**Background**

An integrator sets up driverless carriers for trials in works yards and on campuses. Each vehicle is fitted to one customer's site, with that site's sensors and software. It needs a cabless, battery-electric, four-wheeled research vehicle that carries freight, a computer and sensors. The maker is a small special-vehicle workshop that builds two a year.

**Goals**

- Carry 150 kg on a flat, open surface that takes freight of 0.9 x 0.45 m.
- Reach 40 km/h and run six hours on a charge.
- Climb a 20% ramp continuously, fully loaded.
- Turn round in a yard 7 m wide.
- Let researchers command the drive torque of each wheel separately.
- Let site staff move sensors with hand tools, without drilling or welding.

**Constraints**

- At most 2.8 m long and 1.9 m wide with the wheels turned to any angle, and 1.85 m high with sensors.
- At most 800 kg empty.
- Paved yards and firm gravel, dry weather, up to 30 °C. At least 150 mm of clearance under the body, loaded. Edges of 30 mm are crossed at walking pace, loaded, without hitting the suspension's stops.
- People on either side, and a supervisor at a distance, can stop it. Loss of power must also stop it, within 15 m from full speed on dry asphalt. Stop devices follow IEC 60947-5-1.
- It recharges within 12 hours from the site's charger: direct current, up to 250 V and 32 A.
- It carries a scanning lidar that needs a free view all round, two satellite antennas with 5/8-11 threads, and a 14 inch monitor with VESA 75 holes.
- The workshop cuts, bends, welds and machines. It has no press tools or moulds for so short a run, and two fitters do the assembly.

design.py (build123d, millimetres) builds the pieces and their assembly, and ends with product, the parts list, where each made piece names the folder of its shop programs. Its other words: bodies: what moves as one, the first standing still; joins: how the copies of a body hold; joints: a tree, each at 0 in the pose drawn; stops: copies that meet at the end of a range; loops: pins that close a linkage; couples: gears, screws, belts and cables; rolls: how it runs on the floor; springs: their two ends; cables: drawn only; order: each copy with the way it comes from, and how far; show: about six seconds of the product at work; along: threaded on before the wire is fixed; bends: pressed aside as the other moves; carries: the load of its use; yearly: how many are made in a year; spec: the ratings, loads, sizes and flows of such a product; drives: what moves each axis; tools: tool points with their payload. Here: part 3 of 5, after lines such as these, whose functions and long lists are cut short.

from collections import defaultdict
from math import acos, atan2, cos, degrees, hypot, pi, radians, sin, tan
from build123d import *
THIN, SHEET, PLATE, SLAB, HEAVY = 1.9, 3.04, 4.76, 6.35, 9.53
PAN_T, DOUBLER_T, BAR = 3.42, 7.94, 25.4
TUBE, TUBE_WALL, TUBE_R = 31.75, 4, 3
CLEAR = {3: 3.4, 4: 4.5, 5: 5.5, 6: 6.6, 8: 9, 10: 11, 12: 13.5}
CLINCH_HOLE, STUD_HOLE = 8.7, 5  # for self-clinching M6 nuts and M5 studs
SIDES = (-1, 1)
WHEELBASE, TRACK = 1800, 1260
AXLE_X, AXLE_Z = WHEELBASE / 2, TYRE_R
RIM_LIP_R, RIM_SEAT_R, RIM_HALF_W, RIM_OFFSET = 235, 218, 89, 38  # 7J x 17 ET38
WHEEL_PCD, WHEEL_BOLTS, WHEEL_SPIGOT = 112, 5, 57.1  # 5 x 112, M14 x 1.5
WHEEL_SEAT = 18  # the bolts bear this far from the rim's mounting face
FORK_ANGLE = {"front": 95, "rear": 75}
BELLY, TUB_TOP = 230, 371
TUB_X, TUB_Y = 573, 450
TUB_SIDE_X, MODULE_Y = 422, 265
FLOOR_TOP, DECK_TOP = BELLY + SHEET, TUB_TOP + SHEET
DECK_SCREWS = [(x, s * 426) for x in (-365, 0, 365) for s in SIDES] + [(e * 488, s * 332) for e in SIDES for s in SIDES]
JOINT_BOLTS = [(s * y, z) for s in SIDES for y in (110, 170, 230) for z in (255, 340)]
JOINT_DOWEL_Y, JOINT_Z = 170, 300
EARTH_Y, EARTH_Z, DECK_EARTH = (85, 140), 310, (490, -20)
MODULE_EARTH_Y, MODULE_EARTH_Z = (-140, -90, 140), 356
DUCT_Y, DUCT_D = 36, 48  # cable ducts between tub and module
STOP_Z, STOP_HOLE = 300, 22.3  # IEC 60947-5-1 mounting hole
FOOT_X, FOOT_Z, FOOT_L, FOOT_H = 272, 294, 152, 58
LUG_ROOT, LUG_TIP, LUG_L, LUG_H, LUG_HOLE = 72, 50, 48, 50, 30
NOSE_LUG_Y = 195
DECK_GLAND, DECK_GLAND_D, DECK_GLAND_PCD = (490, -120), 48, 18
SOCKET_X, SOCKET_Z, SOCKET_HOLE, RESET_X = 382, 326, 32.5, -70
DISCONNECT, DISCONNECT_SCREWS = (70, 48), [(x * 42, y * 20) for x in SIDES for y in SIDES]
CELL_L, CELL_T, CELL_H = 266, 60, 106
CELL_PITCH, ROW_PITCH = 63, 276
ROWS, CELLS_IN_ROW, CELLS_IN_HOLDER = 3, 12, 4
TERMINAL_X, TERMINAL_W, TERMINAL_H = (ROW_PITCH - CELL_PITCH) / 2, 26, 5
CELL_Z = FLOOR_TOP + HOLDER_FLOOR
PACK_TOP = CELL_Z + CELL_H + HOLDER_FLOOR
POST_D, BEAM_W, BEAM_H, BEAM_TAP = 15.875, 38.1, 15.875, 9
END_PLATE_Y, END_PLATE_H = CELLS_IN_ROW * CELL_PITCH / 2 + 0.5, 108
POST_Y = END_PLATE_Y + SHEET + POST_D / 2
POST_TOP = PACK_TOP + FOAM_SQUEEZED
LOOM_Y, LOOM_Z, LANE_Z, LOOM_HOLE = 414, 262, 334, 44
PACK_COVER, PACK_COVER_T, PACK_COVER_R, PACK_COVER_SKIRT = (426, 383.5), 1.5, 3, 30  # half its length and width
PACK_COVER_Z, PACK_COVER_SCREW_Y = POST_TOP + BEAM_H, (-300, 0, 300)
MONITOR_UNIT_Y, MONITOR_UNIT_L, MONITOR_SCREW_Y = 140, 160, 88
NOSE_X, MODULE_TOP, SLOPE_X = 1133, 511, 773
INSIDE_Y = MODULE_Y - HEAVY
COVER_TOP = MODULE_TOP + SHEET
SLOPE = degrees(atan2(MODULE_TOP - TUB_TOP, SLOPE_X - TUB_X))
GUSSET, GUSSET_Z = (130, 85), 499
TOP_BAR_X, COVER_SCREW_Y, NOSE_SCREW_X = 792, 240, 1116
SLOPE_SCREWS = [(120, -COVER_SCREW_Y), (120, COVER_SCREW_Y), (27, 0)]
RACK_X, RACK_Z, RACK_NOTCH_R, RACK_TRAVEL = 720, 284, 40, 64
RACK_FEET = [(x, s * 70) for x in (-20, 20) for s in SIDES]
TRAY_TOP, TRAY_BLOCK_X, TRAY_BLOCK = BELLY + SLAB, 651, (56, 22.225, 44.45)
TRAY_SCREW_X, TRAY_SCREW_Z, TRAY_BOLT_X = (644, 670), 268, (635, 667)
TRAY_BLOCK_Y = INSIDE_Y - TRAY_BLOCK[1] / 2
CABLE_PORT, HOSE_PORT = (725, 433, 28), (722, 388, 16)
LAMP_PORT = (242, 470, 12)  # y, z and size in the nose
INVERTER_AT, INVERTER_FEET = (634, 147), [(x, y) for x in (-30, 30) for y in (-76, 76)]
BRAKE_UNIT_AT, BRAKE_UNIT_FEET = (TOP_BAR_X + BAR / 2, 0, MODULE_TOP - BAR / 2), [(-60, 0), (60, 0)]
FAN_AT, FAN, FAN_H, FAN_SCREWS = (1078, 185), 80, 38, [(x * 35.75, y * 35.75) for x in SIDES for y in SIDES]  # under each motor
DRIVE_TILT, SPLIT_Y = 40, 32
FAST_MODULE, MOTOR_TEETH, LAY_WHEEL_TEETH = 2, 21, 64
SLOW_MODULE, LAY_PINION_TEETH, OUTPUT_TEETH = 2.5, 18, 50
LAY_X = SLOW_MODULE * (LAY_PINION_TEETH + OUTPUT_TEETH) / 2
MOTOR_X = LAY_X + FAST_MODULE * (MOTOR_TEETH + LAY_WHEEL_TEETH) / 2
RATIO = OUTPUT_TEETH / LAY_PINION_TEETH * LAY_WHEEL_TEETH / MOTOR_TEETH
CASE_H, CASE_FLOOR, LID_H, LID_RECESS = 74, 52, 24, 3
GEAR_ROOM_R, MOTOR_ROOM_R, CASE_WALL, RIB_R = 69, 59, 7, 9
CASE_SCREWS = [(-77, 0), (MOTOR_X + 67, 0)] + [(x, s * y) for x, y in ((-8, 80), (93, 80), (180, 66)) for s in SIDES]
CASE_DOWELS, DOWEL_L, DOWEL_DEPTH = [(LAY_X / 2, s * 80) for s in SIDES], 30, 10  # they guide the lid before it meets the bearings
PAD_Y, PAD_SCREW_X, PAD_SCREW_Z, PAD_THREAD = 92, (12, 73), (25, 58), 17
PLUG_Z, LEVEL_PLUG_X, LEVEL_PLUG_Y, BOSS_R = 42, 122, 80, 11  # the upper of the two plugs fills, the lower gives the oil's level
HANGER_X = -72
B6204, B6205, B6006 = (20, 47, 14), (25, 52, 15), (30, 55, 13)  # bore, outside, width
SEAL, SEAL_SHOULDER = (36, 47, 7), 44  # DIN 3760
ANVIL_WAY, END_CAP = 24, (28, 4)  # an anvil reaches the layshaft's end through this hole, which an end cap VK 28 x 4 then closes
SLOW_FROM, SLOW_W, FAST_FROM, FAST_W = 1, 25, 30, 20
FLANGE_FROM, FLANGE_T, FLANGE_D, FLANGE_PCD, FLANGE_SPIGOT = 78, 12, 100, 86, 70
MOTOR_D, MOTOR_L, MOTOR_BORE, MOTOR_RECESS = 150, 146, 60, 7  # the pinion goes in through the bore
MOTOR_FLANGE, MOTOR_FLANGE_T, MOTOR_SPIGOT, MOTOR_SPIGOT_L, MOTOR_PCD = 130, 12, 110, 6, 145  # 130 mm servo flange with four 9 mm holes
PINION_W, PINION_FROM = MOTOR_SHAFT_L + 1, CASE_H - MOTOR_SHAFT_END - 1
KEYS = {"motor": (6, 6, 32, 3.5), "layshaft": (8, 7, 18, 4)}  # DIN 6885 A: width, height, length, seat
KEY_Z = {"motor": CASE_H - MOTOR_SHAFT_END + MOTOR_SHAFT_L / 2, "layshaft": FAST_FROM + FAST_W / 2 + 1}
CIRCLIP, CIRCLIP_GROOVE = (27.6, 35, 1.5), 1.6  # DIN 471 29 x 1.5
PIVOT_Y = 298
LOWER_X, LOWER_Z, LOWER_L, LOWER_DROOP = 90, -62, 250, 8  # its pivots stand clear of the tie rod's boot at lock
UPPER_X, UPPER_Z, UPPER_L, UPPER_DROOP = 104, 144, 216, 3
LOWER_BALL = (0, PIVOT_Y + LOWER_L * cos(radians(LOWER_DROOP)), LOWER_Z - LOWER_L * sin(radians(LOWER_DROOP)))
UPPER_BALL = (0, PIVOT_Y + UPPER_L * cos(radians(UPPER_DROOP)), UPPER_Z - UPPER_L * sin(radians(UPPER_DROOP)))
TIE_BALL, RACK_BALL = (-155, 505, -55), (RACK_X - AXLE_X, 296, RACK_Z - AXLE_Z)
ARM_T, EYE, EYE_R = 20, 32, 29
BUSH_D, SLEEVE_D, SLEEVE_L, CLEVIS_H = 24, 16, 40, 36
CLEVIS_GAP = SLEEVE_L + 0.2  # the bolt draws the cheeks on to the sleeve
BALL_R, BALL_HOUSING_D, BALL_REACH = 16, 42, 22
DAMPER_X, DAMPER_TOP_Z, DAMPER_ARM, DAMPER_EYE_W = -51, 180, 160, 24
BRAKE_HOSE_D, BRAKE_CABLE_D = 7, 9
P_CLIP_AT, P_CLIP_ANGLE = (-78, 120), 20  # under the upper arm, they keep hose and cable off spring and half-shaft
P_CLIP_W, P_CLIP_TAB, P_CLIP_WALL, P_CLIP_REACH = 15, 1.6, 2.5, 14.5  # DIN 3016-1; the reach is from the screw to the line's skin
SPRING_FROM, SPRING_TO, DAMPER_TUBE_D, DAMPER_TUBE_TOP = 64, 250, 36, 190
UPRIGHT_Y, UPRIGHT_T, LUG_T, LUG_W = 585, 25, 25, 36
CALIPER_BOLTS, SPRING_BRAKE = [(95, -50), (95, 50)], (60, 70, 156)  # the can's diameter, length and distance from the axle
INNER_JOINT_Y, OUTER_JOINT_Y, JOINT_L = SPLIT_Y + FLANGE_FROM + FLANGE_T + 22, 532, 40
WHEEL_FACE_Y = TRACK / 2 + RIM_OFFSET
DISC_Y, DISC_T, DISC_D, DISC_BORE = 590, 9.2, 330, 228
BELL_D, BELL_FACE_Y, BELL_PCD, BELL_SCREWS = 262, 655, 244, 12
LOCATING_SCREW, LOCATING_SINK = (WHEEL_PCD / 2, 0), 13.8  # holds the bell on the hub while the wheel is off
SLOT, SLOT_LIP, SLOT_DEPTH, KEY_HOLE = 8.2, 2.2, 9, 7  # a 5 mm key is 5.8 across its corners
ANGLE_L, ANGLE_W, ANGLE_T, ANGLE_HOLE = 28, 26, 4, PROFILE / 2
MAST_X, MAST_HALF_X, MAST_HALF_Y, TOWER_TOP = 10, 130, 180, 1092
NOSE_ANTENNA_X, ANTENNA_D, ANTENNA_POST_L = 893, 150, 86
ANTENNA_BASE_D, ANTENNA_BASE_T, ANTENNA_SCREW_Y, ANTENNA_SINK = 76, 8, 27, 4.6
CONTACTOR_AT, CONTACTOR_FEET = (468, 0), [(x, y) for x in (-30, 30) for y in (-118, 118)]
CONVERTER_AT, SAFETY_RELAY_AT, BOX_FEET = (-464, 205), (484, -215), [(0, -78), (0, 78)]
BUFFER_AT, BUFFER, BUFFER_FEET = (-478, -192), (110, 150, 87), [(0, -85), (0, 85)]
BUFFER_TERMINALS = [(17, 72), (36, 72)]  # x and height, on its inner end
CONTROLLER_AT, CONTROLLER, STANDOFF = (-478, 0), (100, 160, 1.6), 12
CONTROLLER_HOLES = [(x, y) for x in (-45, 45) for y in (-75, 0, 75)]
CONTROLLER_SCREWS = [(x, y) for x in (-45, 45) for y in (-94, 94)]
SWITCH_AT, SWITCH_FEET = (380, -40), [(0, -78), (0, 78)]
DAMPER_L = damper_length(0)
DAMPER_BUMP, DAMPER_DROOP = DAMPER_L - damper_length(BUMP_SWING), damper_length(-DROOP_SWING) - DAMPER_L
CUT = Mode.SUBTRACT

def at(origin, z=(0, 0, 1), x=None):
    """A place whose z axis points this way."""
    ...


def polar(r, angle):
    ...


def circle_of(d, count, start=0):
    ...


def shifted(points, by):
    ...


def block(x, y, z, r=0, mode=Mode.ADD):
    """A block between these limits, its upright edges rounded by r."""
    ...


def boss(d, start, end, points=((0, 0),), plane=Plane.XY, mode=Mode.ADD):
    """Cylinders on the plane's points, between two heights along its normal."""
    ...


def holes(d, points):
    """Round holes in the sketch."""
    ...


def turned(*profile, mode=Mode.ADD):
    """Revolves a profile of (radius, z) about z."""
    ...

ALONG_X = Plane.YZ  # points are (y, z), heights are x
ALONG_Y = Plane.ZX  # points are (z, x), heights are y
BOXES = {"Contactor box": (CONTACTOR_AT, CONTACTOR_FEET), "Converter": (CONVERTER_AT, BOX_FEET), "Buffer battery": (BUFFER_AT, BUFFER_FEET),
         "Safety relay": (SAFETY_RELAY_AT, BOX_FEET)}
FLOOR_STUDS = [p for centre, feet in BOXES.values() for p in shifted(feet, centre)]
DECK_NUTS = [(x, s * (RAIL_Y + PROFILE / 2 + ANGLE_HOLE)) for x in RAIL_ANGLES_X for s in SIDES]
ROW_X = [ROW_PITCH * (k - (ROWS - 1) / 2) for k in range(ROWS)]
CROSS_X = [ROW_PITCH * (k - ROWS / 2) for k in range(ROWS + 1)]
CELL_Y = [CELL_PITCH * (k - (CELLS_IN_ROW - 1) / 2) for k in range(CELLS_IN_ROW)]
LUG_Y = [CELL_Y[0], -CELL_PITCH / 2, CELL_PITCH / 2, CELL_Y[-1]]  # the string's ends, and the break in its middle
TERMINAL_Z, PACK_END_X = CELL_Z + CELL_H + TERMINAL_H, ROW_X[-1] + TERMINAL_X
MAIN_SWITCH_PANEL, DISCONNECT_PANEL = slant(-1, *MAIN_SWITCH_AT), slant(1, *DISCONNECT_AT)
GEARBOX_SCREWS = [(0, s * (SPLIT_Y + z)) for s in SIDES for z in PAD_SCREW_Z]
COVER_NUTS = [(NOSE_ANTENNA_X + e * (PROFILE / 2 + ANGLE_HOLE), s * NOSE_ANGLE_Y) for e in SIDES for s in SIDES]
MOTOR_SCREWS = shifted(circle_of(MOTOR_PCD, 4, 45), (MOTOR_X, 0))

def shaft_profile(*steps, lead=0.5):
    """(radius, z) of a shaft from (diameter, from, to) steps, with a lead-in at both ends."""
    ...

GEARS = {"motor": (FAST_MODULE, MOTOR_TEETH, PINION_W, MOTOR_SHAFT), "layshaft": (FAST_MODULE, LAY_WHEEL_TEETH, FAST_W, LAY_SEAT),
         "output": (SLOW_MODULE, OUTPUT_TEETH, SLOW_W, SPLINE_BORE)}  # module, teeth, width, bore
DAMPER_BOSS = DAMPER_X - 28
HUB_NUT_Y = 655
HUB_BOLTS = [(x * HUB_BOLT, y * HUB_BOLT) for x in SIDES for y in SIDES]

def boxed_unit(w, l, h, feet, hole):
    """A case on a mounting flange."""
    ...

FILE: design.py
def make_contactor_box():
    with BuildPart() as box:
        boxed_unit(90, 216, 92, CONTACTOR_FEET, CLEAR[5])
        boss(22, 45, 55, [(s * DUCT_Y, JOINT_Z - 11 - FLOOR_TOP) for s in SIDES], ALONG_X)
    return box.part


def make_converter():
    with BuildPart() as converter:
        boxed_unit(80, 138, 56, BOX_FEET, CLEAR[5])
        for x in range(-36, 37, 12):
            block((x - 1.5, x + 1.5), (-60, 60), (56, 68))
    return converter.part


def make_buffer_battery():
    """It lies on its side in its holder."""
    with BuildPart() as battery:
        boxed_unit(*BUFFER, BUFFER_FEET, CLEAR[5])
        boss(12, BUFFER[1] / 2, BUFFER[1] / 2 + 4, [(z, x) for x, z in BUFFER_TERMINALS], ALONG_Y)
    return battery.part


def make_safety_relay():
    with BuildPart() as relay:
        boxed_unit(56, 138, 42, BOX_FEET, CLEAR[5])
    return relay.part


def make_network_switch():
    with BuildPart() as switch:
        boxed_unit(100, 138, 36, SWITCH_FEET, CLEAR[5])
    return switch.part


def make_controller():
    """Watchdog, charging interlock, contactor and lamp drivers and the CAN link."""
    with BuildPart() as board:
        with BuildSketch():
            RectangleRounded(*CONTROLLER[:2], 3)
            holes(3.2, CONTROLLER_HOLES)
        extrude(amount=CONTROLLER[2])
    return board.part


# ================================================================ fasteners
def hexagon(across, z):
    with BuildSketch(Plane.XY.offset(z)) as section:
        RegularPolygon(across / 2, 6, major_radius=False)
    return section.sketch


def shank(d, length):
    turned((0, -length), (d / 2 - 0.5, -length), (d / 2, 0.5 - length), (d / 2, 0), (0, 0))


def cap_screw(d, length):
    head, key_size = {4: (7, 3), 5: (8.5, 4), 6: (10, 5), 8: (13, 6), 10: (16, 8), 12: (18, 10)}[d]
    with BuildPart() as screw:
        shank(d, length)
        turned((0, 0), (head / 2, 0), (head / 2, 0.9 * d), (head / 2 - 0.1 * d, d), (0, d))
        extrude(hexagon(key_size, 0.45 * d), d, mode=CUT)
    return screw.part


def button_screw(d, length):
    head, key_size = {3: (5.7, 2), 4: (7.6, 2.5), 6: (10.5, 4), 8: (14, 5)}[d]
    height = 0.55 * d
    with BuildPart() as screw:
        shank(d, length)
        turned((0, 0), (head / 2, 0), (head / 2, 0.15 * height), (0.45 * head, 0.4 * height), (0.22 * head, height), (0, height))
        extrude(hexagon(key_size, 0.4 * height), d, mode=CUT)
    return screw.part


def hex_bolt(d, length):
    across, height = {8: (13, 5.3), 10: (16, 6.4), 12: (18, 7.5)}[d]
    with BuildPart() as bolt:
        shank(d, length)
        extrude(hexagon(across, 0), height)
    return bolt.part


def flange_bolt(d, length):
    with BuildPart() as bolt:
        add(hex_bolt(d, length))
        boss(2 * d, 0, 2.5)
        extrude(hexagon(1.5 * d, 0), d - 1)
    return bolt.part


def countersunk_screw(d, length):
    head = 2.24 * d
    with BuildPart() as screw:
        shank(d, length)
        turned((0, 0), (head / 2, 0), (d / 2, (d - head) / 2), (0, (d - head) / 2))
        extrude(hexagon(2 * d / 3, 0), -0.4 * d, mode=CUT)
    return screw.part


def nut(d, across, height, collar=0):
    with BuildPart() as piece:
        extrude(hexagon(across, 0), height)
        if collar:
            boss(0.94 * across, height, height + collar)
        Hole(d / 2)
    return piece.part


def pin(d, start, end):
    with BuildPart() as piece:
        turned(*shaft_profile((d, start, end), lead=0.1 * d))
    return piece.part


def make_clinch_nut():
    with BuildPart() as piece:
        turned((3, -0.9), (CLINCH_HOLE / 2, -0.9), (CLINCH_HOLE / 2, 0), (5.5, 0), (5.5, 4), (3, 4))
    return piece.part


def make_stud():
    with BuildPart() as stud:
        turned((0, 0), (STUD_HOLE / 2, 0), (STUD_HOLE / 2, 14.4), (1.9, 15), (0, 15))
    return stud.part


# ================================================================ where each copy stands, and how it gets there
PLACES, BODIES = defaultdict(list), defaultdict(list, chassis=[])
ORDER, JOINS, JOINTS, LOOPS, COUPLES, STOPS, SPRINGS, BENDS, DRIVES, WHEELS, CABLES = ([] for _ in range(11))
HOME = Location()
EX, EY, EZ = Vector(1, 0, 0), Vector(0, 1, 0), Vector(0, 0, 1)


def place(piece, where, body="chassis"):
    """Stands a copy there and gives its name."""
    PLACES[piece].append(where)
    BODIES[body].append(f"{piece}-{len(PLACES[piece])}")
    return BODIES[body][-1]


def point(frame, *p):
    return [round(v, 3) for v in (frame * Pos(*p)).position]


def way(frame, *v):
    return [round(c, 6) for c in (frame * Pos(*v)).position - frame.position]


def put(copies, *moves, frame=HOME):
    """A step of assembly; the moves lead from the copies' place outward."""
    step = {"put": [copies] if isinstance(copies, str) else list(copies)}
    if len(moves) == 1:
        step.update({"from": way(frame, Vector(moves[0]).normalized()), "travel": Vector(moves[0]).length})
    elif moves:
        step["path"] = [way(frame, move) for move in moves]
    return step


def fit(piece, places, travel, body="chassis", join=None, then=()):
    """Copies that go in along their own z axes, such as screws. join: (copy, kind). then: the way on outward."""
    copies = [place(piece, where, body) for where in places]
    if join:
        JOINS.extend([copy, *join] for copy in copies)
    return put(copies, way(places[0], 0, 0, travel), *then)


def screws(piece, frame, points, z, body="chassis", flip=False, then=()):
    """Screws on a frame's points, with their heads on the height z. Those without a lock nut go in with threadlocker."""
    return fit(piece, [frame * Pos(x, y, z) * Rot(180 * flip, 0, 0) for x, y in points], int(piece.split("x")[-1]) + 2, body, then=then)


def group(name, steps):
    ORDER.append({"group": name, "steps": steps})
    return "@" + name


def joint(name, kind, on, moves, frame, where, axis, **more):
    JOINTS.append({"name": name, "type": kind, "on": on, "moves": moves, "at": point(frame, where), "axis": way(frame, axis), **more})


def weld(copy, *others):
    JOINS.extend([copy, other, "weld"] for other in others)
    return copy


CONTROLLER_Z = BELLY - SHEET + STANDOFF
CELL_MONITOR_AT = (ROW_X[-1] + BEAM_W / 2, MONITOR_UNIT_Y, POST_TOP + BEAM_H / 2)
EARTHS, END_PLATES, CLIPPED = {}, {}, {}


def clinch_nuts(sheet, frame, points, z, flip=True, then=()):
    """Pressed into the sheet's face at the height z, from below unless flip is off."""
    return fit("Clinch nut M6", [frame * Pos(x, y, z) * Rot(180 * flip, 0, 0) for x, y in points], 5, join=(sheet, "press"), then=then)


def studs(sheet, points, z):
    """Pressed in from the sheet's underside, which lies at the height z."""
    return fit("Stud M5x15", [Pos(x, y, z) for x, y in points], -17, join=(sheet, "press"))


def lock_nuts(frame, points, z):
    return fit("Lock nut M5", [frame * Pos(x, y, z) for x, y in points], 12)


def earth(name, where, then=()):
    """A lug under a screw of its own, on metal that is masked from the coat."""
    EARTHS[name] = where
    return [fit("Earth lug", [where], 10, then=then), screws("Button screw M6x8", where, [(0, 0)], 1, then=then)]


def build_tub():
    """MIG welded in a jig, then powder coated."""
    floor = place("Tub floor", Pos(0, 0, BELLY))
    walls = {s: weld(place("Service wall" if s > 0 else "Tub wall", Pos(0, 0, FLOOR_TOP) * Rot(0, 0, 90 - 90 * s)), floor) for s in SIDES}
    weld(walls[1], walls[-1])
    members = [weld(place("Cross member", at((x - SHEET / 2, 0, FLOOR_TOP), EX, EY)), floor, *walls.values()) for x in CROSS_X]
    posts = {(k, s): weld(place("Battery post", Pos(x, s * POST_Y, BELLY)), floor) for k, x in enumerate(ROW_X) for s in SIDES}
    for (k, s), post in posts.items():
        END_PLATES[ROW_X[k], s] = weld(place("End plate", at((ROW_X[k], s * (END_PLATE_Y + SHEET), FLOOR_TOP), -s * EY, s * EX)), floor, post, *members[k:k + 2])
    steps = [put(floor), put(posts.values(), (0, 0, 20)),
             *(put(walls[s], (0, 0, 150)) for s in SIDES), put(members, (0, 0, 150)), put(END_PLATES.values(), (0, 0, 150)),
             put([weld(place("Tub doubler", at((e * (TUB_X - SHEET), 0, 0), -e * EX, -e * EY)), floor, *walls.values()) for e in SIDES], (0, 0, 150)),
             put(weld(place("Tub rim", Pos(0, 0, TUB_TOP - SLAB)), *walls.values()), (0, 0, 20))]
    for s in SIDES:
        feet = [weld(place("Lug foot", at((e * FOOT_X, s * TUB_Y, FOOT_Z), s * EY, EX)), walls[s]) for e in SIDES]
        lugs = [weld(place("Lug", Pos(e * FOOT_X, s * (TUB_Y + PLATE), FOOT_Z + LUG_H / 2) * Rot(0, 0, 90 - 90 * s)), foot) for e, foot in zip(SIDES, feet)]
        steps += [put(feet, s * 20 * EY), put(lugs, s * 20 * EY)]
    ORDER.extend([*steps, studs(floor, FLOOR_STUDS, BELLY), clinch_nuts(floor, Pos(*CONTROLLER_AT), CONTROLLER_SCREWS, FLOOR_TOP, flip=False)])
    for x, member in zip(CROSS_X, members):
        face = EX if x > 0 else -EX
        ORDER.append(fit("Loom grommet", [at(Vector(x, s * LOOM_Y, z) + face * SHEET / 2, face) for z in (LOOM_Z, LANE_Z) for s in SIDES], 8, join=(member, "snap")))

def build_gearbox(name, frame):
    """A motor with its gearbox, ready to be lowered into the module. Up to its level plug it holds 0.5 l of gear oil, in which both wheels
    dip. The split, the motor's flange and the plugs are closed with liquid sealant, which is not drawn."""
    output, layshaft, rotor = (f"{name} {part}" for part in ("output", "layshaft", "rotor"))
    out_frame, lay_frame, motor_frame = frame * Rot(0, 0, 180 / OUTPUT_TEETH), frame * Pos(LAY_X, 0, 0), frame * Pos(MOTOR_X, 0, 0)
    case, lid = place("Gearbox case", frame), place("Gearbox lid", frame)

    def inside(copies):
        return put(copies, (0, 0, -110), frame=frame)

    def bearing(size, where, z, shaft, body, pressed_into=None):
        rings = [place(f"Bearing {size} inner", where * Pos(0, 0, z), body), place(f"Bearing {size} outer", where * Pos(0, 0, z))]
        JOINS.append([rings[0], shaft, "press"])
        if pressed_into:
            JOINS.append([rings[1], pressed_into, "press"])
        return rings

    def keyed(kind, where, shaft, body):
        return fit(f"{kind.capitalize()} key", [where * at((GEARS[kind][3] / 2 - KEYS[kind][3], 0, KEY_Z[kind]), EX, EZ)], 10, body, (shaft, "glue"))

    stator, motor_shaft = place("Motor", motor_frame * Pos(0, 0, CASE_H)), place("Motor rotor", motor_frame * Pos(0, 0, CASE_H), rotor)
    lay, shaft = place("Layshaft", lay_frame, layshaft), place("Output shaft", out_frame, output)
    pinion = place("Motor pinion", motor_frame * Pos(0, 0, PINION_FROM), rotor)
    lay_wheel, out_wheel = place("Layshaft wheel", lay_frame * Pos(0, 0, FAST_FROM), layshaft), place("Output wheel", out_frame * Pos(0, 0, SLOW_FROM), output)
    JOINS.extend([[pinion, motor_shaft, "glue"], [lay_wheel, lay, "press"], [out_wheel, shaft, "glue"]])  # the bond only takes up the play of key and spline
    motor = group(f"{name} motor", [put([stator, motor_shaft]), keyed("motor", motor_frame, motor_shaft, rotor), inside(pinion),
                                    inside(place("End washer", motor_frame * Pos(0, 0, PINION_FROM - 3), rotor)),
                                    screws("Cap screw M6x16", motor_frame, [(0, 0)], PINION_FROM - 3, rotor, flip=True)])
    lay_set = group(f"{name} layshaft", [put(lay), keyed("layshaft", lay_frame, lay, layshaft), put(lay_wheel, (0, 0, 40), frame=frame),
                                         put(bearing(6204, lay_frame, CASE_FLOOR, lay, layshaft), (0, 0, 20), frame=frame)])
    unit = group(f"{name} drive", [
        put(case), fit("Dowel 6x30", [frame * Pos(x, y, DOWEL_DEPTH - DOWEL_L) for x, y in CASE_DOWELS], -12, join=(case, "press")),
        inside(bearing(6006, out_frame, CASE_FLOOR, shaft, output, case)),
        fit("Shaft seal", [frame * Pos(0, 0, CASE_H - SEAL[2])], 10, join=(case, "press")),
        put(shaft, (0, 0, 100), frame=frame), inside(place("Output spacer", out_frame * Pos(0, 0, SLOW_FROM + SLOW_W), output)),
        inside(lay_set), inside(out_wheel), fit("Circlip", [out_frame * Pos(0, 0, SLOW_FROM - CIRCLIP[2])], -25, output, (shaft, "snap")),
        # These two are pressed on with an anvil under each shaft's far end, so that no force runs through the balls of the others.
        inside(bearing(6204, lay_frame, -LID_RECESS - B6204[2], lay, layshaft)), inside(bearing(6205, out_frame, -LID_RECESS - B6205[2], shaft, output)),
        inside(lid), screws("Cap screw M6x35", frame, CASE_SCREWS, -LID_H, flip=True),
        fit("End cap", [lay_frame * Pos(0, 0, CASE_H - END_CAP[1])], 10, join=(case, "press")),
        put(motor, (0, 0, 80), frame=frame), fit("Cap screw M8x25", [frame * Pos(x, y, CASE_H + MOTOR_FLANGE_T) for x, y in MOTOR_SCREWS], MOTOR_L + 20),
        fit("Drain plug", [frame * at((CASE_SCREWS[0][0] - RIB_R, 0, PLUG_Z), -EX)], 12),
        *(fit("Drain plug", [frame * at((LEVEL_PLUG_X, s * LEVEL_PLUG_Y, PLUG_Z), s * EY)], 12) for s in SIDES),
        fit("Breather", [frame * at((CASE_SCREWS[1][0] + RIB_R, 0, PLUG_Z), EX)], 12)])
    for body, where in ((output, frame), (layshaft, lay_frame), (rotor, motor_frame * Pos(0, 0, CASE_H))):
        JOINTS.append({"name": body, "type": "hinge", "on": "chassis", "moves": body, "at": point(where, 0, 0, CASE_FLOOR + 6), "axis": [0, -1, 0]})
    COUPLES.extend([{"follows": layshaft, "drive": output, "ratio": -OUTPUT_TEETH / LAY_PINION_TEETH, "between": [lay, out_wheel]},
                    {"follows": rotor, "drive": layshaft, "ratio": -LAY_WHEEL_TEETH / MOTOR_TEETH, "between": [pinion, lay_wheel]}])
    # 20 N m rated and 50 N m peak at the motor, 96% through the gears; 40 km/h. At its rated 6 kW a motor loses 450 W, which its fan takes
    # off 0.17 m2 of ribs at 40 W/m2K and 66 K. The brake is the caliper's spring.
    DRIVES.append({"joint": f"{name} wheel", "by": [stator, motor_shaft], "rated": round(20 * RATIO * 0.96), "peak": round(50 * RATIO * 0.96), "speed": 2040,
                   "brake": True})
    return unit, out_frame


def build_corner(name, axle, s, out_frame, fork_angle):
    """Half-shaft, damper, upright, arms and brake on the side s of an axle. Gives their steps and the wheel's."""
    lower, upper, upright_body, wheel, shaft_body, star_body, rod_body, tube_body = (
        f"{name} {part}" for part in ("lower arm", "upper arm", "upright", "wheel", "drive shaft", "inner star", "damper rod", "damper tube"))

    def spot(x, y, z):
        return Vector(x, s * y, z)

    def moved(copies, *moves):
        return put(copies, *(spot(*move) for move in moves), frame=axle)

    hub_frame = axle * at((0, 0, 0), s * EY, EX)
    fork = Vector(cos(radians(fork_angle)), 0, sin(radians(fork_angle)))
    spin = at(axle.position, way(hub_frame, EZ), fork)
    inner, outer = out_frame * Pos(0, 0, INNER_JOINT_Y - SPLIT_Y), out_frame * Pos(0, 0, OUTER_JOINT_Y - SPLIT_Y)
    inner_joint, star = place("Inner joint", inner, f"{name} output"), place("Inner star", inner, star_body)
    half_shaft = [inner_joint, star, place("Inner boot", inner, star_body), place("Drive shaft", outer, shaft_body), place("Outer boot", outer, shaft_body),
                  place("Outer joint", spin * Pos(0, 0, OUTER_JOINT_Y), wheel)]
    steps = [moved(half_shaft, (0, 200, 0))]
    for x, y in circle_of(FLANGE_PCD, 6, 30):
        steps.append(fit("Cap screw M8x50", [out_frame * Pos(x, y, FLANGE_FROM + FLANGE_T + JOINT_L)], 160, f"{name} output",
                         then=[way(out_frame, x / 2, y / 2, 0), way(out_frame, 0, 0, 400)]))

    def pivot_bolt(x, z):
        """Through a clevis, with its head away from the axle."""
        end = axle * at(spot(x, PIVOT_Y, z), EX if x > 0 else -EX)
        cheek = CLEVIS_GAP / 2 + SLAB
        return [fit("Bolt M12x70", [end * Pos(0, 0, cheek)], 72), fit("Lock nut M12", [end * Pos(0, 0, -cheek) * Rot(180, 0, 0)], 95 if z == UPPER_Z and x < 0 else 20)]

    lower_frame = axle * at(spot(0, PIVOT_Y, LOWER_Z), s * spot(0, *polar(1, 90 - LOWER_DROOP)), EX)
    upper_frame = axle * at(spot(0, PIVOT_Y, UPPER_Z), s * spot(0, *polar(1, 90 - UPPER_DROOP)), EX)
    foot = Vector(point(lower_frame, DAMPER_X, DAMPER_ARM, 0))
    head = Vector(point(axle, spot(DAMPER_X, PIVOT_Y, DAMPER_TOP_Z)))
    damper_frame = at(foot, head - foot, way(axle, EX))
    tube, rod = place("Damper tube", damper_frame, tube_body), place("Damper rod", damper_frame, rod_body)
    spring = place("Rear spring" if name.startswith("rear") else "Spring", damper_frame * Pos(0, 0, SPRING_FROM))
    buffer, top_eye = place("Bump stop", damper_frame, rod_body), place("Damper eye", damper_frame, rod_body)
    JOINS.append([buffer, rod, "press"])
    damper = group(f"{name} damper", [put([tube, rod]), fit("Lock ring", [damper_frame * Pos(0, 0, SPRING_FROM - 13)], 230, tube_body),
                                      fit("Spring collar", [damper_frame * Pos(0, 0, SPRING_FROM - 8)], 230, tube_body),
                                      *(put(copy, (0, 0, way_out), frame=damper_frame) for copy, way_out in ((spring, 230), (buffer, 70), (top_eye, 60)))])
    steps += [moved(damper, (0, 30, -16), (-60, 0, 0), (0, 0, 400)), *pivot_bolt(DAMPER_X, DAMPER_TOP_Z)]

    upright_frame = axle * at(spot(0, UPRIGHT_Y, 0), -s * EY, EX)
    carrier = group(f"{name} hub carrier", [
        put(place("Upright A" if s > 0 else "Upright B", upright_frame, upright_body)),
        moved([place("Hub bearing", hub_frame, upright_body), place("Hub", spin, wheel)], (0, 30, 0)),
        screws("Cap screw M12x40", upright_frame, HUB_BOLTS, UPRIGHT_T, upright_body)])
    steps += [moved(carrier, (0, 200, 0)), fit("Hub nut", [spin * Pos(0, 0, HUB_NUT_Y)], 30, wheel)]

    clips, clip_seat = [], upper_frame * Pos(*P_CLIP_AT) * Rot(0, 0, P_CLIP_ANGLE) * at((0, 0, -s * ARM_T / 2), -s * EZ, EX)
    for piece, d, side, lift in (("Cable clip", BRAKE_CABLE_D, s, 0), ("Hose clip", BRAKE_HOSE_D, -s, P_CLIP_TAB)):  # back to back under one screw
        clips.append(fit(piece, [clip_seat * Pos(0, 0, lift) * Rot(0, 0, 90 - 90 * side)], 20, upper))
        CLIPPED[name, d] = clip_seat * Pos(0, side * (d / 2 + P_CLIP_REACH), lift + d / 2 + P_CLIP_WALL)
    clips.append(screws("Cap screw M6x16", clip_seat, [(0, 0)], 2 * P_CLIP_TAB, upper))

    for piece, body, frame, length, ball, x, z, up, move, fittings in (
            ("Lower arm", lower, lower_frame, LOWER_L, LOWER_BALL, LOWER_X, LOWER_Z, -1, (0, 0, -60), []),
            ("Upper arm", upper, upper_frame, UPPER_L, UPPER_BALL, UPPER_X, UPPER_Z, 1, (0, 330, 0), clips)):
        arm = place(piece, frame, body)
        seat, stud = frame * Pos(0, length, 0) * Rot(90 + 90 * s, 0, 0), axle * at(spot(*ball), up * EZ)
        housing = place("Ball joint", seat, body)
        JOINS.append([housing, arm, "press"])
        arm_steps = [put(arm), put([housing, place("Joint ball", stud, upright_body)], (0, 0, 50), frame=seat)]
        for e in SIDES:
            eye = frame * at((e * (x - SLEEVE_L / 2), 0, 0), e * EX)
            bush = place("Arm bush", eye, body)
            JOINS.append([bush, arm, "press"])
            arm_steps.append(put([bush, place("Bush sleeve", eye)], (0, 0, 45), frame=eye))
        steps += [moved(group(body, arm_steps + fittings), move), *pivot_bolt(-x, z), *pivot_bolt(x, z),
                  fit("Cap screw M12x65", [stud * Pos(0, 0, BALL_REACH)], 67, upright_body)]
    steps.append(fit("Bolt M12x60", [lower_frame * at((DAMPER_BOSS, DAMPER_ARM, 0), -EX)], 62, lower))

    disc_frame = spin * Pos(0, 0, DISC_Y)
    brake = group(f"{name} disc", [put(place("Brake bell", disc_frame, wheel)), moved(place("Brake disc", disc_frame, wheel), (0, -20, 0)),
                                   screws("Cap screw M6x65", spin, circle_of(BELL_PCD, BELL_SCREWS), BELL_FACE_Y, wheel)])
    steps += [moved(brake, (0, 110, 0)), screws("Countersunk screw M6x16", spin, [LOCATING_SCREW], WHEEL_FACE_Y - 0.2, wheel),
              moved(place("Caliper", hub_frame, upright_body), (120, 0, 0)),
              screws("Cap screw M10x35", upright_frame, CALIPER_BOLTS, UPRIGHT_T + 12, upright_body)]
    rim_frame = spin * Pos(0, 0, TRACK / 2)
    rim, tyre = place("Rim", rim_frame, wheel), place("Tyre", rim_frame, wheel)
    wheel_steps = [moved([rim, tyre], (0, 200, 0)),
                   fit("Wheel bolt", [spin * Pos(x, y, WHEEL_FACE_Y + WHEEL_SEAT) for x, y in circle_of(WHEEL_PCD, WHEEL_BOLTS, 36)], 70, wheel),
                   fit("Hub cap", [rim_frame * Pos(0, 0, RIM_HALF_W - 6)], 30, wheel, (rim, "snap"))]

    # The damper ends the arms' swing, so the range stands on its slide and not on their hinges
    joint(lower, "hinge", "chassis", lower, axle, spot(LOWER_X, PIVOT_Y, LOWER_Z), s * EX)
    joint(upper, "hinge", "chassis", upper, axle, spot(UPPER_X, PIVOT_Y, UPPER_Z), s * EX)
    joint(f"{name} kingpin", "ball", lower, upright_body, axle, spot(*LOWER_BALL), EZ, range={"tilt": [-20, 20], "lean": [-20, 20], "turn": [-36, 36]})
    JOINTS.append({"name": wheel, "type": "hinge", "on": upright_body, "moves": wheel, "at": point(hub_frame, 0, 0, UPRIGHT_Y + 20), "axis": [0, -1, 0]})
    joint(f"{name} outer joint", "ball", wheel, shaft_body, hub_frame, (0, 0, OUTER_JOINT_Y), EZ, range=[-38, 38])
    joint(f"{name} plunge", "slide", shaft_body, star_body, inner, (0, 0, 120), EZ, range=[-20, 20])
    joint(f"{name} damper eye", "hinge", "chassis", rod_body, damper_frame, (0, 0, DAMPER_L), EX)
    joint(f"{name} damper", "slide", rod_body, tube_body, damper_frame, (0, 0, DAMPER_TUBE_TOP), EZ, range=[-DAMPER_DROOP, DAMPER_BUMP])
    LOOPS.extend([{"between": [upper, upright_body], "type": "ball", "at": point(axle, spot(*UPPER_BALL))},
                  {"between": [tube_body, lower], "at": point(damper_frame, 0, 0, 0), "axis": way(axle, EX)},
                  {"between": [star_body, f"{name} output"], "type": "ball", "at": point(inner, 0, 0, 0)}])
    COUPLES.append({"follows": f"{name} output", "drive": wheel, "ratio": 1, "between": [inner_joint, star]})
    STOPS.extend([{"joint": f"{name} damper", "at": -DAMPER_DROOP, "between": [tube, rod]}, {"joint": f"{name} damper", "at": DAMPER_BUMP, "between": [tube, top_eye]}])
    SPRINGS.append({"copy": spring, "from": [tube_body, point(damper_frame, 0, 0, SPRING_FROM)], "to": [rod_body, point(damper_frame, 0, 0, SPRING_TO)]})
    BENDS.append([buffer, tube])
    WHEELS.append([wheel, tyre])
    return steps, wheel_steps


def build_steering(end, names, module):
    """The rack and two inverters on their tray, raised into the module from below."""
    axle, rack = module * Pos(AXLE_X, 0, AXLE_Z), f"{end} rack"
    centre = module * Pos(RACK_X, 0, RACK_Z)
    housing, bar = place("Rack housing", centre), place("Rack bar", centre * at((0, 0, 0), EY), rack)
    unit, blocks, steps = [housing, bar], [], []
    for s in SIDES:
        rod, carrier = f"{names[s]} tie rod", f"{names[s]} upright"
        inner, outer = (Vector(x, s * y, z) for x, y, z in (RACK_BALL, TIE_BALL))
        rod_frame, stud = axle * at(inner, outer - inner, (outer - inner).cross(EZ)), axle * at(outer, -EZ)
        unit += [place("Rack bellows", axle * at(inner, s * EY), rack), place("Tie rod", rod_frame, rod), place("Tie rod boot", rod_frame, rod),
                 place("Tie rod ball", stud, carrier)]
        blocks += [put(place("Tray block", module * Pos(0, s * TRAY_BLOCK_Y, TRAY_TOP)), (0, 0, -60)),
                   fit("Button screw M6x20", [module * at((x, s * MODULE_Y, TRAY_SCREW_Z), s * EY) for x in TRAY_SCREW_X], 22)]
        steps.append(fit("Cap screw M12x65", [stud * Pos(0, 0, BALL_REACH)], 67, carrier))
        joint(rod, "ball", rack, rod, rod_frame, (0, 0, 0), EZ, range=[-20, 20])
        LOOPS.append({"between": [rod, carrier], "type": "ball", "at": point(axle, outer)})
    joint(rack, "slide", "chassis", rack, centre, (0, 0, 0), EY, range=[-RACK_TRAVEL, RACK_TRAVEL])
    DRIVES.append({"joint": rack, "by": [housing, bar], "rated": 4000, "peak": 8000, "speed": 70, "brake": True})
    on_tray = [put(place("Rack tray", module * Pos(0, 0, BELLY))), put(unit, (0, 0, 60)), screws("Bolt M8x20", module * Pos(RACK_X, 0, 0), RACK_FEET, BELLY, flip=True)]
    for s in SIDES:
        inverter = module * Pos(INVERTER_AT[0], s * INVERTER_AT[1], TRAY_TOP) * Rot(0, 0, 90 - 90 * s)
        on_tray += [put(place("Inverter", inverter), (0, 0, 100)), screws("Cap screw M5x12", inverter, INVERTER_FEET, 6)]
    bolts = screws("Bolt M10x25", module, [(x, s * TRAY_BLOCK_Y) for x in TRAY_BOLT_X for s in SIDES], BELLY, flip=True)
    return [*blocks, put(group(rack, on_tray), (0, 0, -200)), bolts, *steps]


def build_module(end, module):
    """An axle module, bolted to the tub. Gives the steps for its covers and those for its wheels."""
    names = {s: f"{end} {'right' if (s > 0) == (end == 'rear') else 'left'}" for s in SIDES}
    axle = module * Pos(AXLE_X, 0, AXLE_Z)
    drive = axle * Rot(0, -DRIVE_TILT, 0)
    slope = module * Pos(TUB_X, 0, TUB_TOP) * Rot(0, -SLOPE, 0)

    # The frame is MIG welded in a jig, then powder coated.
    plates = {s: place("Side plate", module * at((0, MODULE_Y if s > 0 else -INSIDE_Y, 0), -EY, EX)) for s in SIDES}
    pan, bulkhead = weld(place("Module pan", module), *plates.values()), weld(place("Bulkhead", module * at((TUB_X, 0, 0), EX, EY)), *plates.values())
    top_bar, hanger, seat_bar = (weld(place(piece, where), *plates.values()) for piece, where in (
        ("Top bar", module * Pos(TOP_BAR_X, 0, MODULE_TOP - BAR / 2)), ("Hanger tube", drive * Pos(HANGER_X, 0, PAD_Y - TUBE / 2)),
        ("Seat bar", drive * Pos(PAD_SCREW_X[1], 0, -PAD_Y - BAR / 2))))
    bushes = fit("Weld bush", [drive * Pos(HANGER_X, y, PAD_Y - TUBE) for _, y in GEARBOX_SCREWS], 35, join=(hanger, "weld"))
    gussets = [weld(place("Gusset", module * at((TOP_BAR_X + BAR / 2, s * INSIDE_Y, GUSSET_Z + SLAB * (s > 0)), -s * EZ, EX)), plates[s], top_bar) for s in SIDES]
    tabs = [weld(place("Cover tab", slope * Pos(x, y, 0)), holder) for (x, y), holder in zip(SLOPE_SCREWS, (plates[-1], plates[1], bulkhead))]
    steps = [put(plates[-1]), put([pan, bulkhead, top_bar, seat_bar], (0, 40, 0), frame=module),
             put(group(f"{end} hanger", [put(hanger), bushes]), (0, 40, 0), frame=module), put(plates[1], (0, 40, 0), frame=module),
             put(gussets, (0, 0, 20)), put(tabs, (0, 0, 20), frame=slope),
             put([weld(place("Lug", module * Pos(NOSE_X, s * NOSE_LUG_Y, COVER_TOP) * Rot(0, 0, -90)), pan) for s in SIDES], (20, 0, 0), frame=module)]
    pivots = [(e * x, z) for e in SIDES for x, z in ((LOWER_X, LOWER_Z), (UPPER_X, UPPER_Z))] + [(DAMPER_X, DAMPER_TOP_Z)]
    for s in SIDES:
        cheeks = [place("Pivot cheek", axle * at((x + e * CLEVIS_GAP / 2, s * PIVOT_Y, z), e * EX, s * EY)) for x, z in pivots for e in SIDES]
        steps += [put([weld(cheek, plates[s]) for cheek in some], s * 20 * EY, frame=module) for some in (cheeks[:-2], cheeks[-2:])]
    steps += [fit("Dowel 8x20", [module * at((TUB_X + HEAVY, s * JOINT_DOWEL_Y, JOINT_Z), -EX) for s in SIDES], 12, join=(bulkhead, "press")),
              clinch_nuts(pan, module, [(NOSE_SCREW_X, s * COVER_SCREW_Y) for s in SIDES], MODULE_TOP - PAN_T, then=[way(module, -40, 0, 0), 80 * EZ])]
    for s in SIDES:
        for piece, (x, z, _) in (("Cable grommet", CABLE_PORT), ("Hose grommet", HOSE_PORT)):
            steps.append(fit(piece, [module * at((x, s * MODULE_Y, z), s * EY)], 16, join=(plates[s], "snap")))
    for y, toward in zip(MODULE_EARTH_Y, (-EY, EY, EY)):
        steps += earth((end, y), module * at((TUB_X + HEAVY, y, MODULE_EARTH_Z), EX, toward))
    steps.append(fit("Lamp grommet", [module * at((NOSE_X, s * LAMP_PORT[0], LAMP_PORT[1]), EX) for s in SIDES], 12, join=(pan, "snap")))

    wheel_steps = []
    for s in SIDES:
        unit, out_frame = build_gearbox(names[s], drive * at((0, s * SPLIT_Y, 0), s * EY, EX))
        pad_y = [s * (SPLIT_Y + z) for z in PAD_SCREW_Z]
        fan = module * Pos(FAN_AT[0], s * FAN_AT[1], BELLY)
        steps += [put(place("Fan", fan * Pos(0, 0, PAN_T)), (8, 0, 0), (0, 0, 70), (-30, 0, 0), (0, 0, 220), frame=module), screws("Button screw M4x12", fan, FAN_SCREWS, 0, flip=True),
                  put(unit, (0, 0, 60), (-10, 0, 0), (0, 0, 240), frame=module), screws("Bolt M8x40", drive, [(PAD_SCREW_X[1], y) for y in pad_y], -PAD_Y - BAR, flip=True),
                  put(place("Gearbox plate", drive * Pos(0, sum(pad_y) / 2, PAD_Y)), (0, 0, 10), (400, 0, 0), frame=drive),
                  screws("Bolt M8x16", drive, [(x, y) for x in (HANGER_X, *PAD_SCREW_X) for y in pad_y], PAD_Y + PLATE, then=[way(drive, 400, 0, 0)])]
        corner_steps, wheel = build_corner(names[s], axle, s, out_frame, FORK_ANGLE[end])
        steps += corner_steps
        wheel_steps += wheel
    brake_unit = module * Pos(BRAKE_UNIT_AT)
    steps += [put(place("Brake unit", brake_unit), (0, 0, 100)), screws("Cap screw M6x12", brake_unit * ALONG_X.location, BRAKE_UNIT_FEET, 4),
              *build_steering(end, names, module)]

    wall = module * at((TUB_X - SHEET, 0, 0), -EX, EY)
    ORDER.append(put(group(f"{end} module", steps), (100, 0, 0), frame=module))
    ORDER.append(screws("Cap screw M8x20", wall, [(y, -z) for y, z in JOINT_BOLTS], DOUBLER_T, then=[way(wall, 0, 0, 40), 200 * EZ]))
    ORDER.extend(fit("Duct grommet", [wall * Pos(s * DUCT_Y, -JOINT_Z, 0)], 20, join=(bulkhead, "snap")) for s in SIDES)
    cover = place("Top cover", module * Pos(0, 0, MODULE_TOP))
    antenna_nuts = clinch_nuts(cover, module, COVER_NUTS, MODULE_TOP)
    cover_steps = [put(place("Slope cover", slope), (0, 0, 30), frame=slope), screws("Button screw M6x10", slope, SLOPE_SCREWS, SHEET),
                   put(group(f"{end} top cover", [put(cover), antenna_nuts]), (0, 0, 30)),
                   screws("Button screw M6x12", module, [(x, s * COVER_SCREW_Y) for x in (TOP_BAR_X, NOSE_SCREW_X) for s in SIDES], COVER_TOP)]
    return cover_steps, wheel_steps


def build_battery():
    """36 cells in series: three in line along x, then a step along y at alternate ends. The middle step leads through the service disconnect,
    whose plug stays out until the cover is on."""
    holders = [(x, CELLS_IN_HOLDER * CELL_PITCH * k) for x in ROW_X for k in (-1, 0, 1)]
    ORDER.extend(put(place("Cell holder", Pos(x, y, FLOOR_TOP)), (0, 0, 160)) for x, y in holders)
    ORDER.extend(fit("Cell pad", [at((x, s * END_PLATE_Y, CELL_Z + CELL_H / 2), -s * EY, EX)], 20, join=(plate, "glue"), then=[130 * EZ]) for (x, s), plate in END_PLATES.items())
    ORDER.append(put([place("Cell", Pos(x, y, CELL_Z) * Rot(0, 0, 180 * (k % 2))) for x in ROW_X for k, y in enumerate(CELL_Y)], (0, 0, 160)))
    ORDER.extend(put(place("Cell holder", Pos(x, y, PACK_TOP) * Rot(180, 0, 0)), (0, 0, 60)) for x, y in holders)
    for k, x in enumerate(ROW_X, 1):
        beam = place("Battery beam", Pos(x, 0, POST_TOP))
        steps = [put(beam), fit("Battery foam", [Pos(x, 0, POST_TOP)], -10, join=(beam, "glue"))]
        if k == ROWS:
            monitor = Pos(CELL_MONITOR_AT)
            steps += [put(place("Cell monitor", monitor), (20, 0, 0)),
                      screws("Button screw M4x8", monitor * ALONG_X.location, [(s * MONITOR_SCREW_Y, 0) for s in SIDES], 3)]
        ORDER.extend([put(group(f"battery beam {k}", steps), (0, 0, 40)), screws("Button screw M8x30", HOME, [(x, s * POST_Y) for s in SIDES], PACK_COVER_Z)])
    bars = [Pos((a + b) / 2, y, TERMINAL_Z) for a, b in zip(ROW_X, ROW_X[1:]) for y in CELL_Y]
    bars += [Pos(PACK_END_X if k % 2 else -PACK_END_X, y + CELL_PITCH / 2, TERMINAL_Z) * Rot(0, 0, 90) for k, y in enumerate(CELL_Y[:-1]) if y != LUG_Y[1]]
    ORDER.extend([fit("Busbar", bars, 30), fit("Battery lug", [Pos(PACK_END_X, y, TERMINAL_Z) for y in LUG_Y], 4),
                  screws("Button screw M6x10", HOME, [(x + s * TERMINAL_X, y) for x in ROW_X for s in SIDES for y in CELL_Y], TERMINAL_Z + SHEET),
                  fit("Pack cover", [Pos(0, 0, PACK_COVER_Z)], 60),
                  screws("Button screw M4x8", HOME, [(x, y) for x in ROW_X for y in PACK_COVER_SCREW_Y], PACK_COVER_Z + PACK_COVER_T)])


def build_electrics():
    for name, x, s in (("Stop", 0, -1), ("Stop", 0, 1), ("Reset", RESET_X, 1)):
        panel = at((x, s * TUB_Y, STOP_Z), s * EY, EX)
        ORDER.extend([fit(f"{name} button", [panel], 20),
                      fit(f"{name} contacts", [panel * Pos(0, 0, -SHEET)], -12, then=[(60 if x == 0 else -10) * EX, -s * 23.5 * EY, 120 * EZ])])
    inlet, switch, disconnect = at((SOCKET_X, TUB_Y, SOCKET_Z), EY, EX), MAIN_SWITCH_PANEL.location, DISCONNECT_PANEL.location
    ORDER.extend([fit("Charge socket", [inlet], 40), fit("Socket nut", [inlet * Pos(0, 0, -SHEET) * Rot(180, 0, 0)], 38, then=[-40 * EX, 80 * EZ]),
                  fit("Main switch", [switch], -45, then=[way(switch, 30, 0, -28), 100 * EZ]), fit("Switch nut", [switch], 40),
                  fit("Service disconnect", [disconnect], 40), screws("Button screw M4x12", disconnect, DISCONNECT_SCREWS, 7)])
    for name, e, y, lead in (("contactor box", 1, EARTH_Y[0], -EZ), ("deck strap", 1, -EARTH_Y[1], EZ), ("rear strap", 1, -EARTH_Y[0], EZ),
                             ("converter", -1, EARTH_Y[1], -EZ), ("front strap", -1, EARTH_Y[0], EZ)):
        ORDER.extend(earth(name, at((e * (TUB_X - SHEET - DOUBLER_T), y, EARTH_Z), -e * EX, lead), then=[-e * 30 * EX, 150 * EZ]))
    for piece, (centre, feet) in BOXES.items():
        where = Pos(*centre, FLOOR_TOP)
        ORDER.extend([put(place(piece, where), (0, 0, 20), (0, 16 if centre[1] < 0 else -16, 0), (0, 0, 140)), lock_nuts(where, feet, 3)])
    under, board = Pos(*CONTROLLER_AT, BELLY - SHEET), Pos(*CONTROLLER_AT, CONTROLLER_Z)
    plate = place("Controller plate", under)
    controller = group("controller", [put(plate), fit("Standoff", [under * Pos(x, y) for x, y in CONTROLLER_HOLES], -STANDOFF - 2, join=(plate, "press")),
                                      put(place("Controller", board), (0, 0, 20)), screws("Button screw M3x6", board, CONTROLLER_HOLES, CONTROLLER[2])])
    ORDER.extend([put(controller, (0, 0, -60)), screws("Button screw M6x12", under, CONTROLLER_SCREWS, 0, flip=True)])


def build_deck():
    """With the mast on it, the deck lifts off the covered battery as one. Its earth lug and the two plugs on the computer are undone from
    above first, and drop through the hole with the slit grommet."""
    deck, switch = place("Deck", Pos(0, 0, TUB_TOP)), Pos(*SWITCH_AT, DECK_TOP)
    lid = group("deck", [put(deck), clinch_nuts(deck, HOME, [*DECK_NUTS, DECK_EARTH], TUB_TOP), studs(deck, shifted(SWITCH_FEET, SWITCH_AT), TUB_TOP),
                         put(place("Network switch", switch), (0, 0, 20)), lock_nuts(switch, SWITCH_FEET, 3)])
    ORDER.extend([put(lid, (0, 0, 200)), screws("Button screw M6x10", HOME, DECK_SCREWS, DECK_TOP),
                  fit("Deck grommet", [Pos(*DECK_GLAND, DECK_TOP)], 10, join=(deck, "snap")), *earth("deck", at((*DECK_EARTH, DECK_TOP), EZ, -EY))])
    keyboard = place("Keyboard", Pos(-385, 56, DECK_TOP) * Rot(0, 0, -8))
    JOINS.append([keyboard, deck, "rests"])
    ORDER.append(put(keyboard, (0, 0, 30)))


class Bar:
    """A length of profile that is made ready with its slot nuts and end screws before it goes in."""

    def __init__(self, piece, start, along, length, screwed=()):
        self.start, self.along, self.length = Vector(start), along, length
        frame = at(start, along, EX if along == EZ else EZ)
        self.copy, self.nuts = place(piece, frame), []
        self.ends = [fit("Button screw M8x20", [frame * Pos(0, 0, end * length) * Rot(180 - 180 * end, 0, 0) * Pos(0, 0, SLOT_LIP)], 22) for end in screwed]

    def nut(self, where, normal, piece="Slot nut"):
        """Gives the step that slides a nut in from the nearer end."""
        run = (Vector(where) - self.start).dot(self.along)
        return put(place(piece, at(where, normal, self.along)), self.along * (-run - 10 if run < self.length / 2 else self.length - run + 10))

    def load(self, where, normal, piece="Slot nut"):
        self.nuts.append(self.nut(where, normal, piece))

    def ready(self, *more):
        steps = [*sorted(self.nuts, key=lambda step: -step["travel"]), *self.ends, *more]
        return group(self.copy.lower().replace("-", " "), [put(self.copy), *steps]) if steps else self.copy


def angle(corner, a, b, under_a, under_b, nut_b="Slot nut"):
    """An angle with its legs along a and b, screwed to nuts in the bars under them."""
    corner = Vector(corner)
    steps = [put(place("Angle", at(corner, b, a)), (a + b) * 20)]
    for leg, normal, bar, piece in ((a, b, under_a, "Slot nut"), (b, a, under_b, nut_b)):
        if bar:
            bar.load(corner + leg * ANGLE_HOLE, normal, piece)
        steps.append(fit("Button screw M6x12", [at(corner + leg * ANGLE_HOLE + normal * ANGLE_T, normal)], 32))
    return steps


def antenna(name, where):
    """Base, post and antenna, with the antenna's socket to the rear."""
    return group(name, [put(place("Antenna base", where)), fit("Antenna post", [where * Pos(0, 0, ANTENNA_BASE_T)], 10),
                        screws("Button screw M8x20", where, [(0, 0)], ANTENNA_SINK, flip=True),
                        fit("Antenna", [where * Pos(0, 0, ANTENNA_BASE_T + ANTENNA_POST_L)], 16)])


CAMERA_X = MAST_X - 75
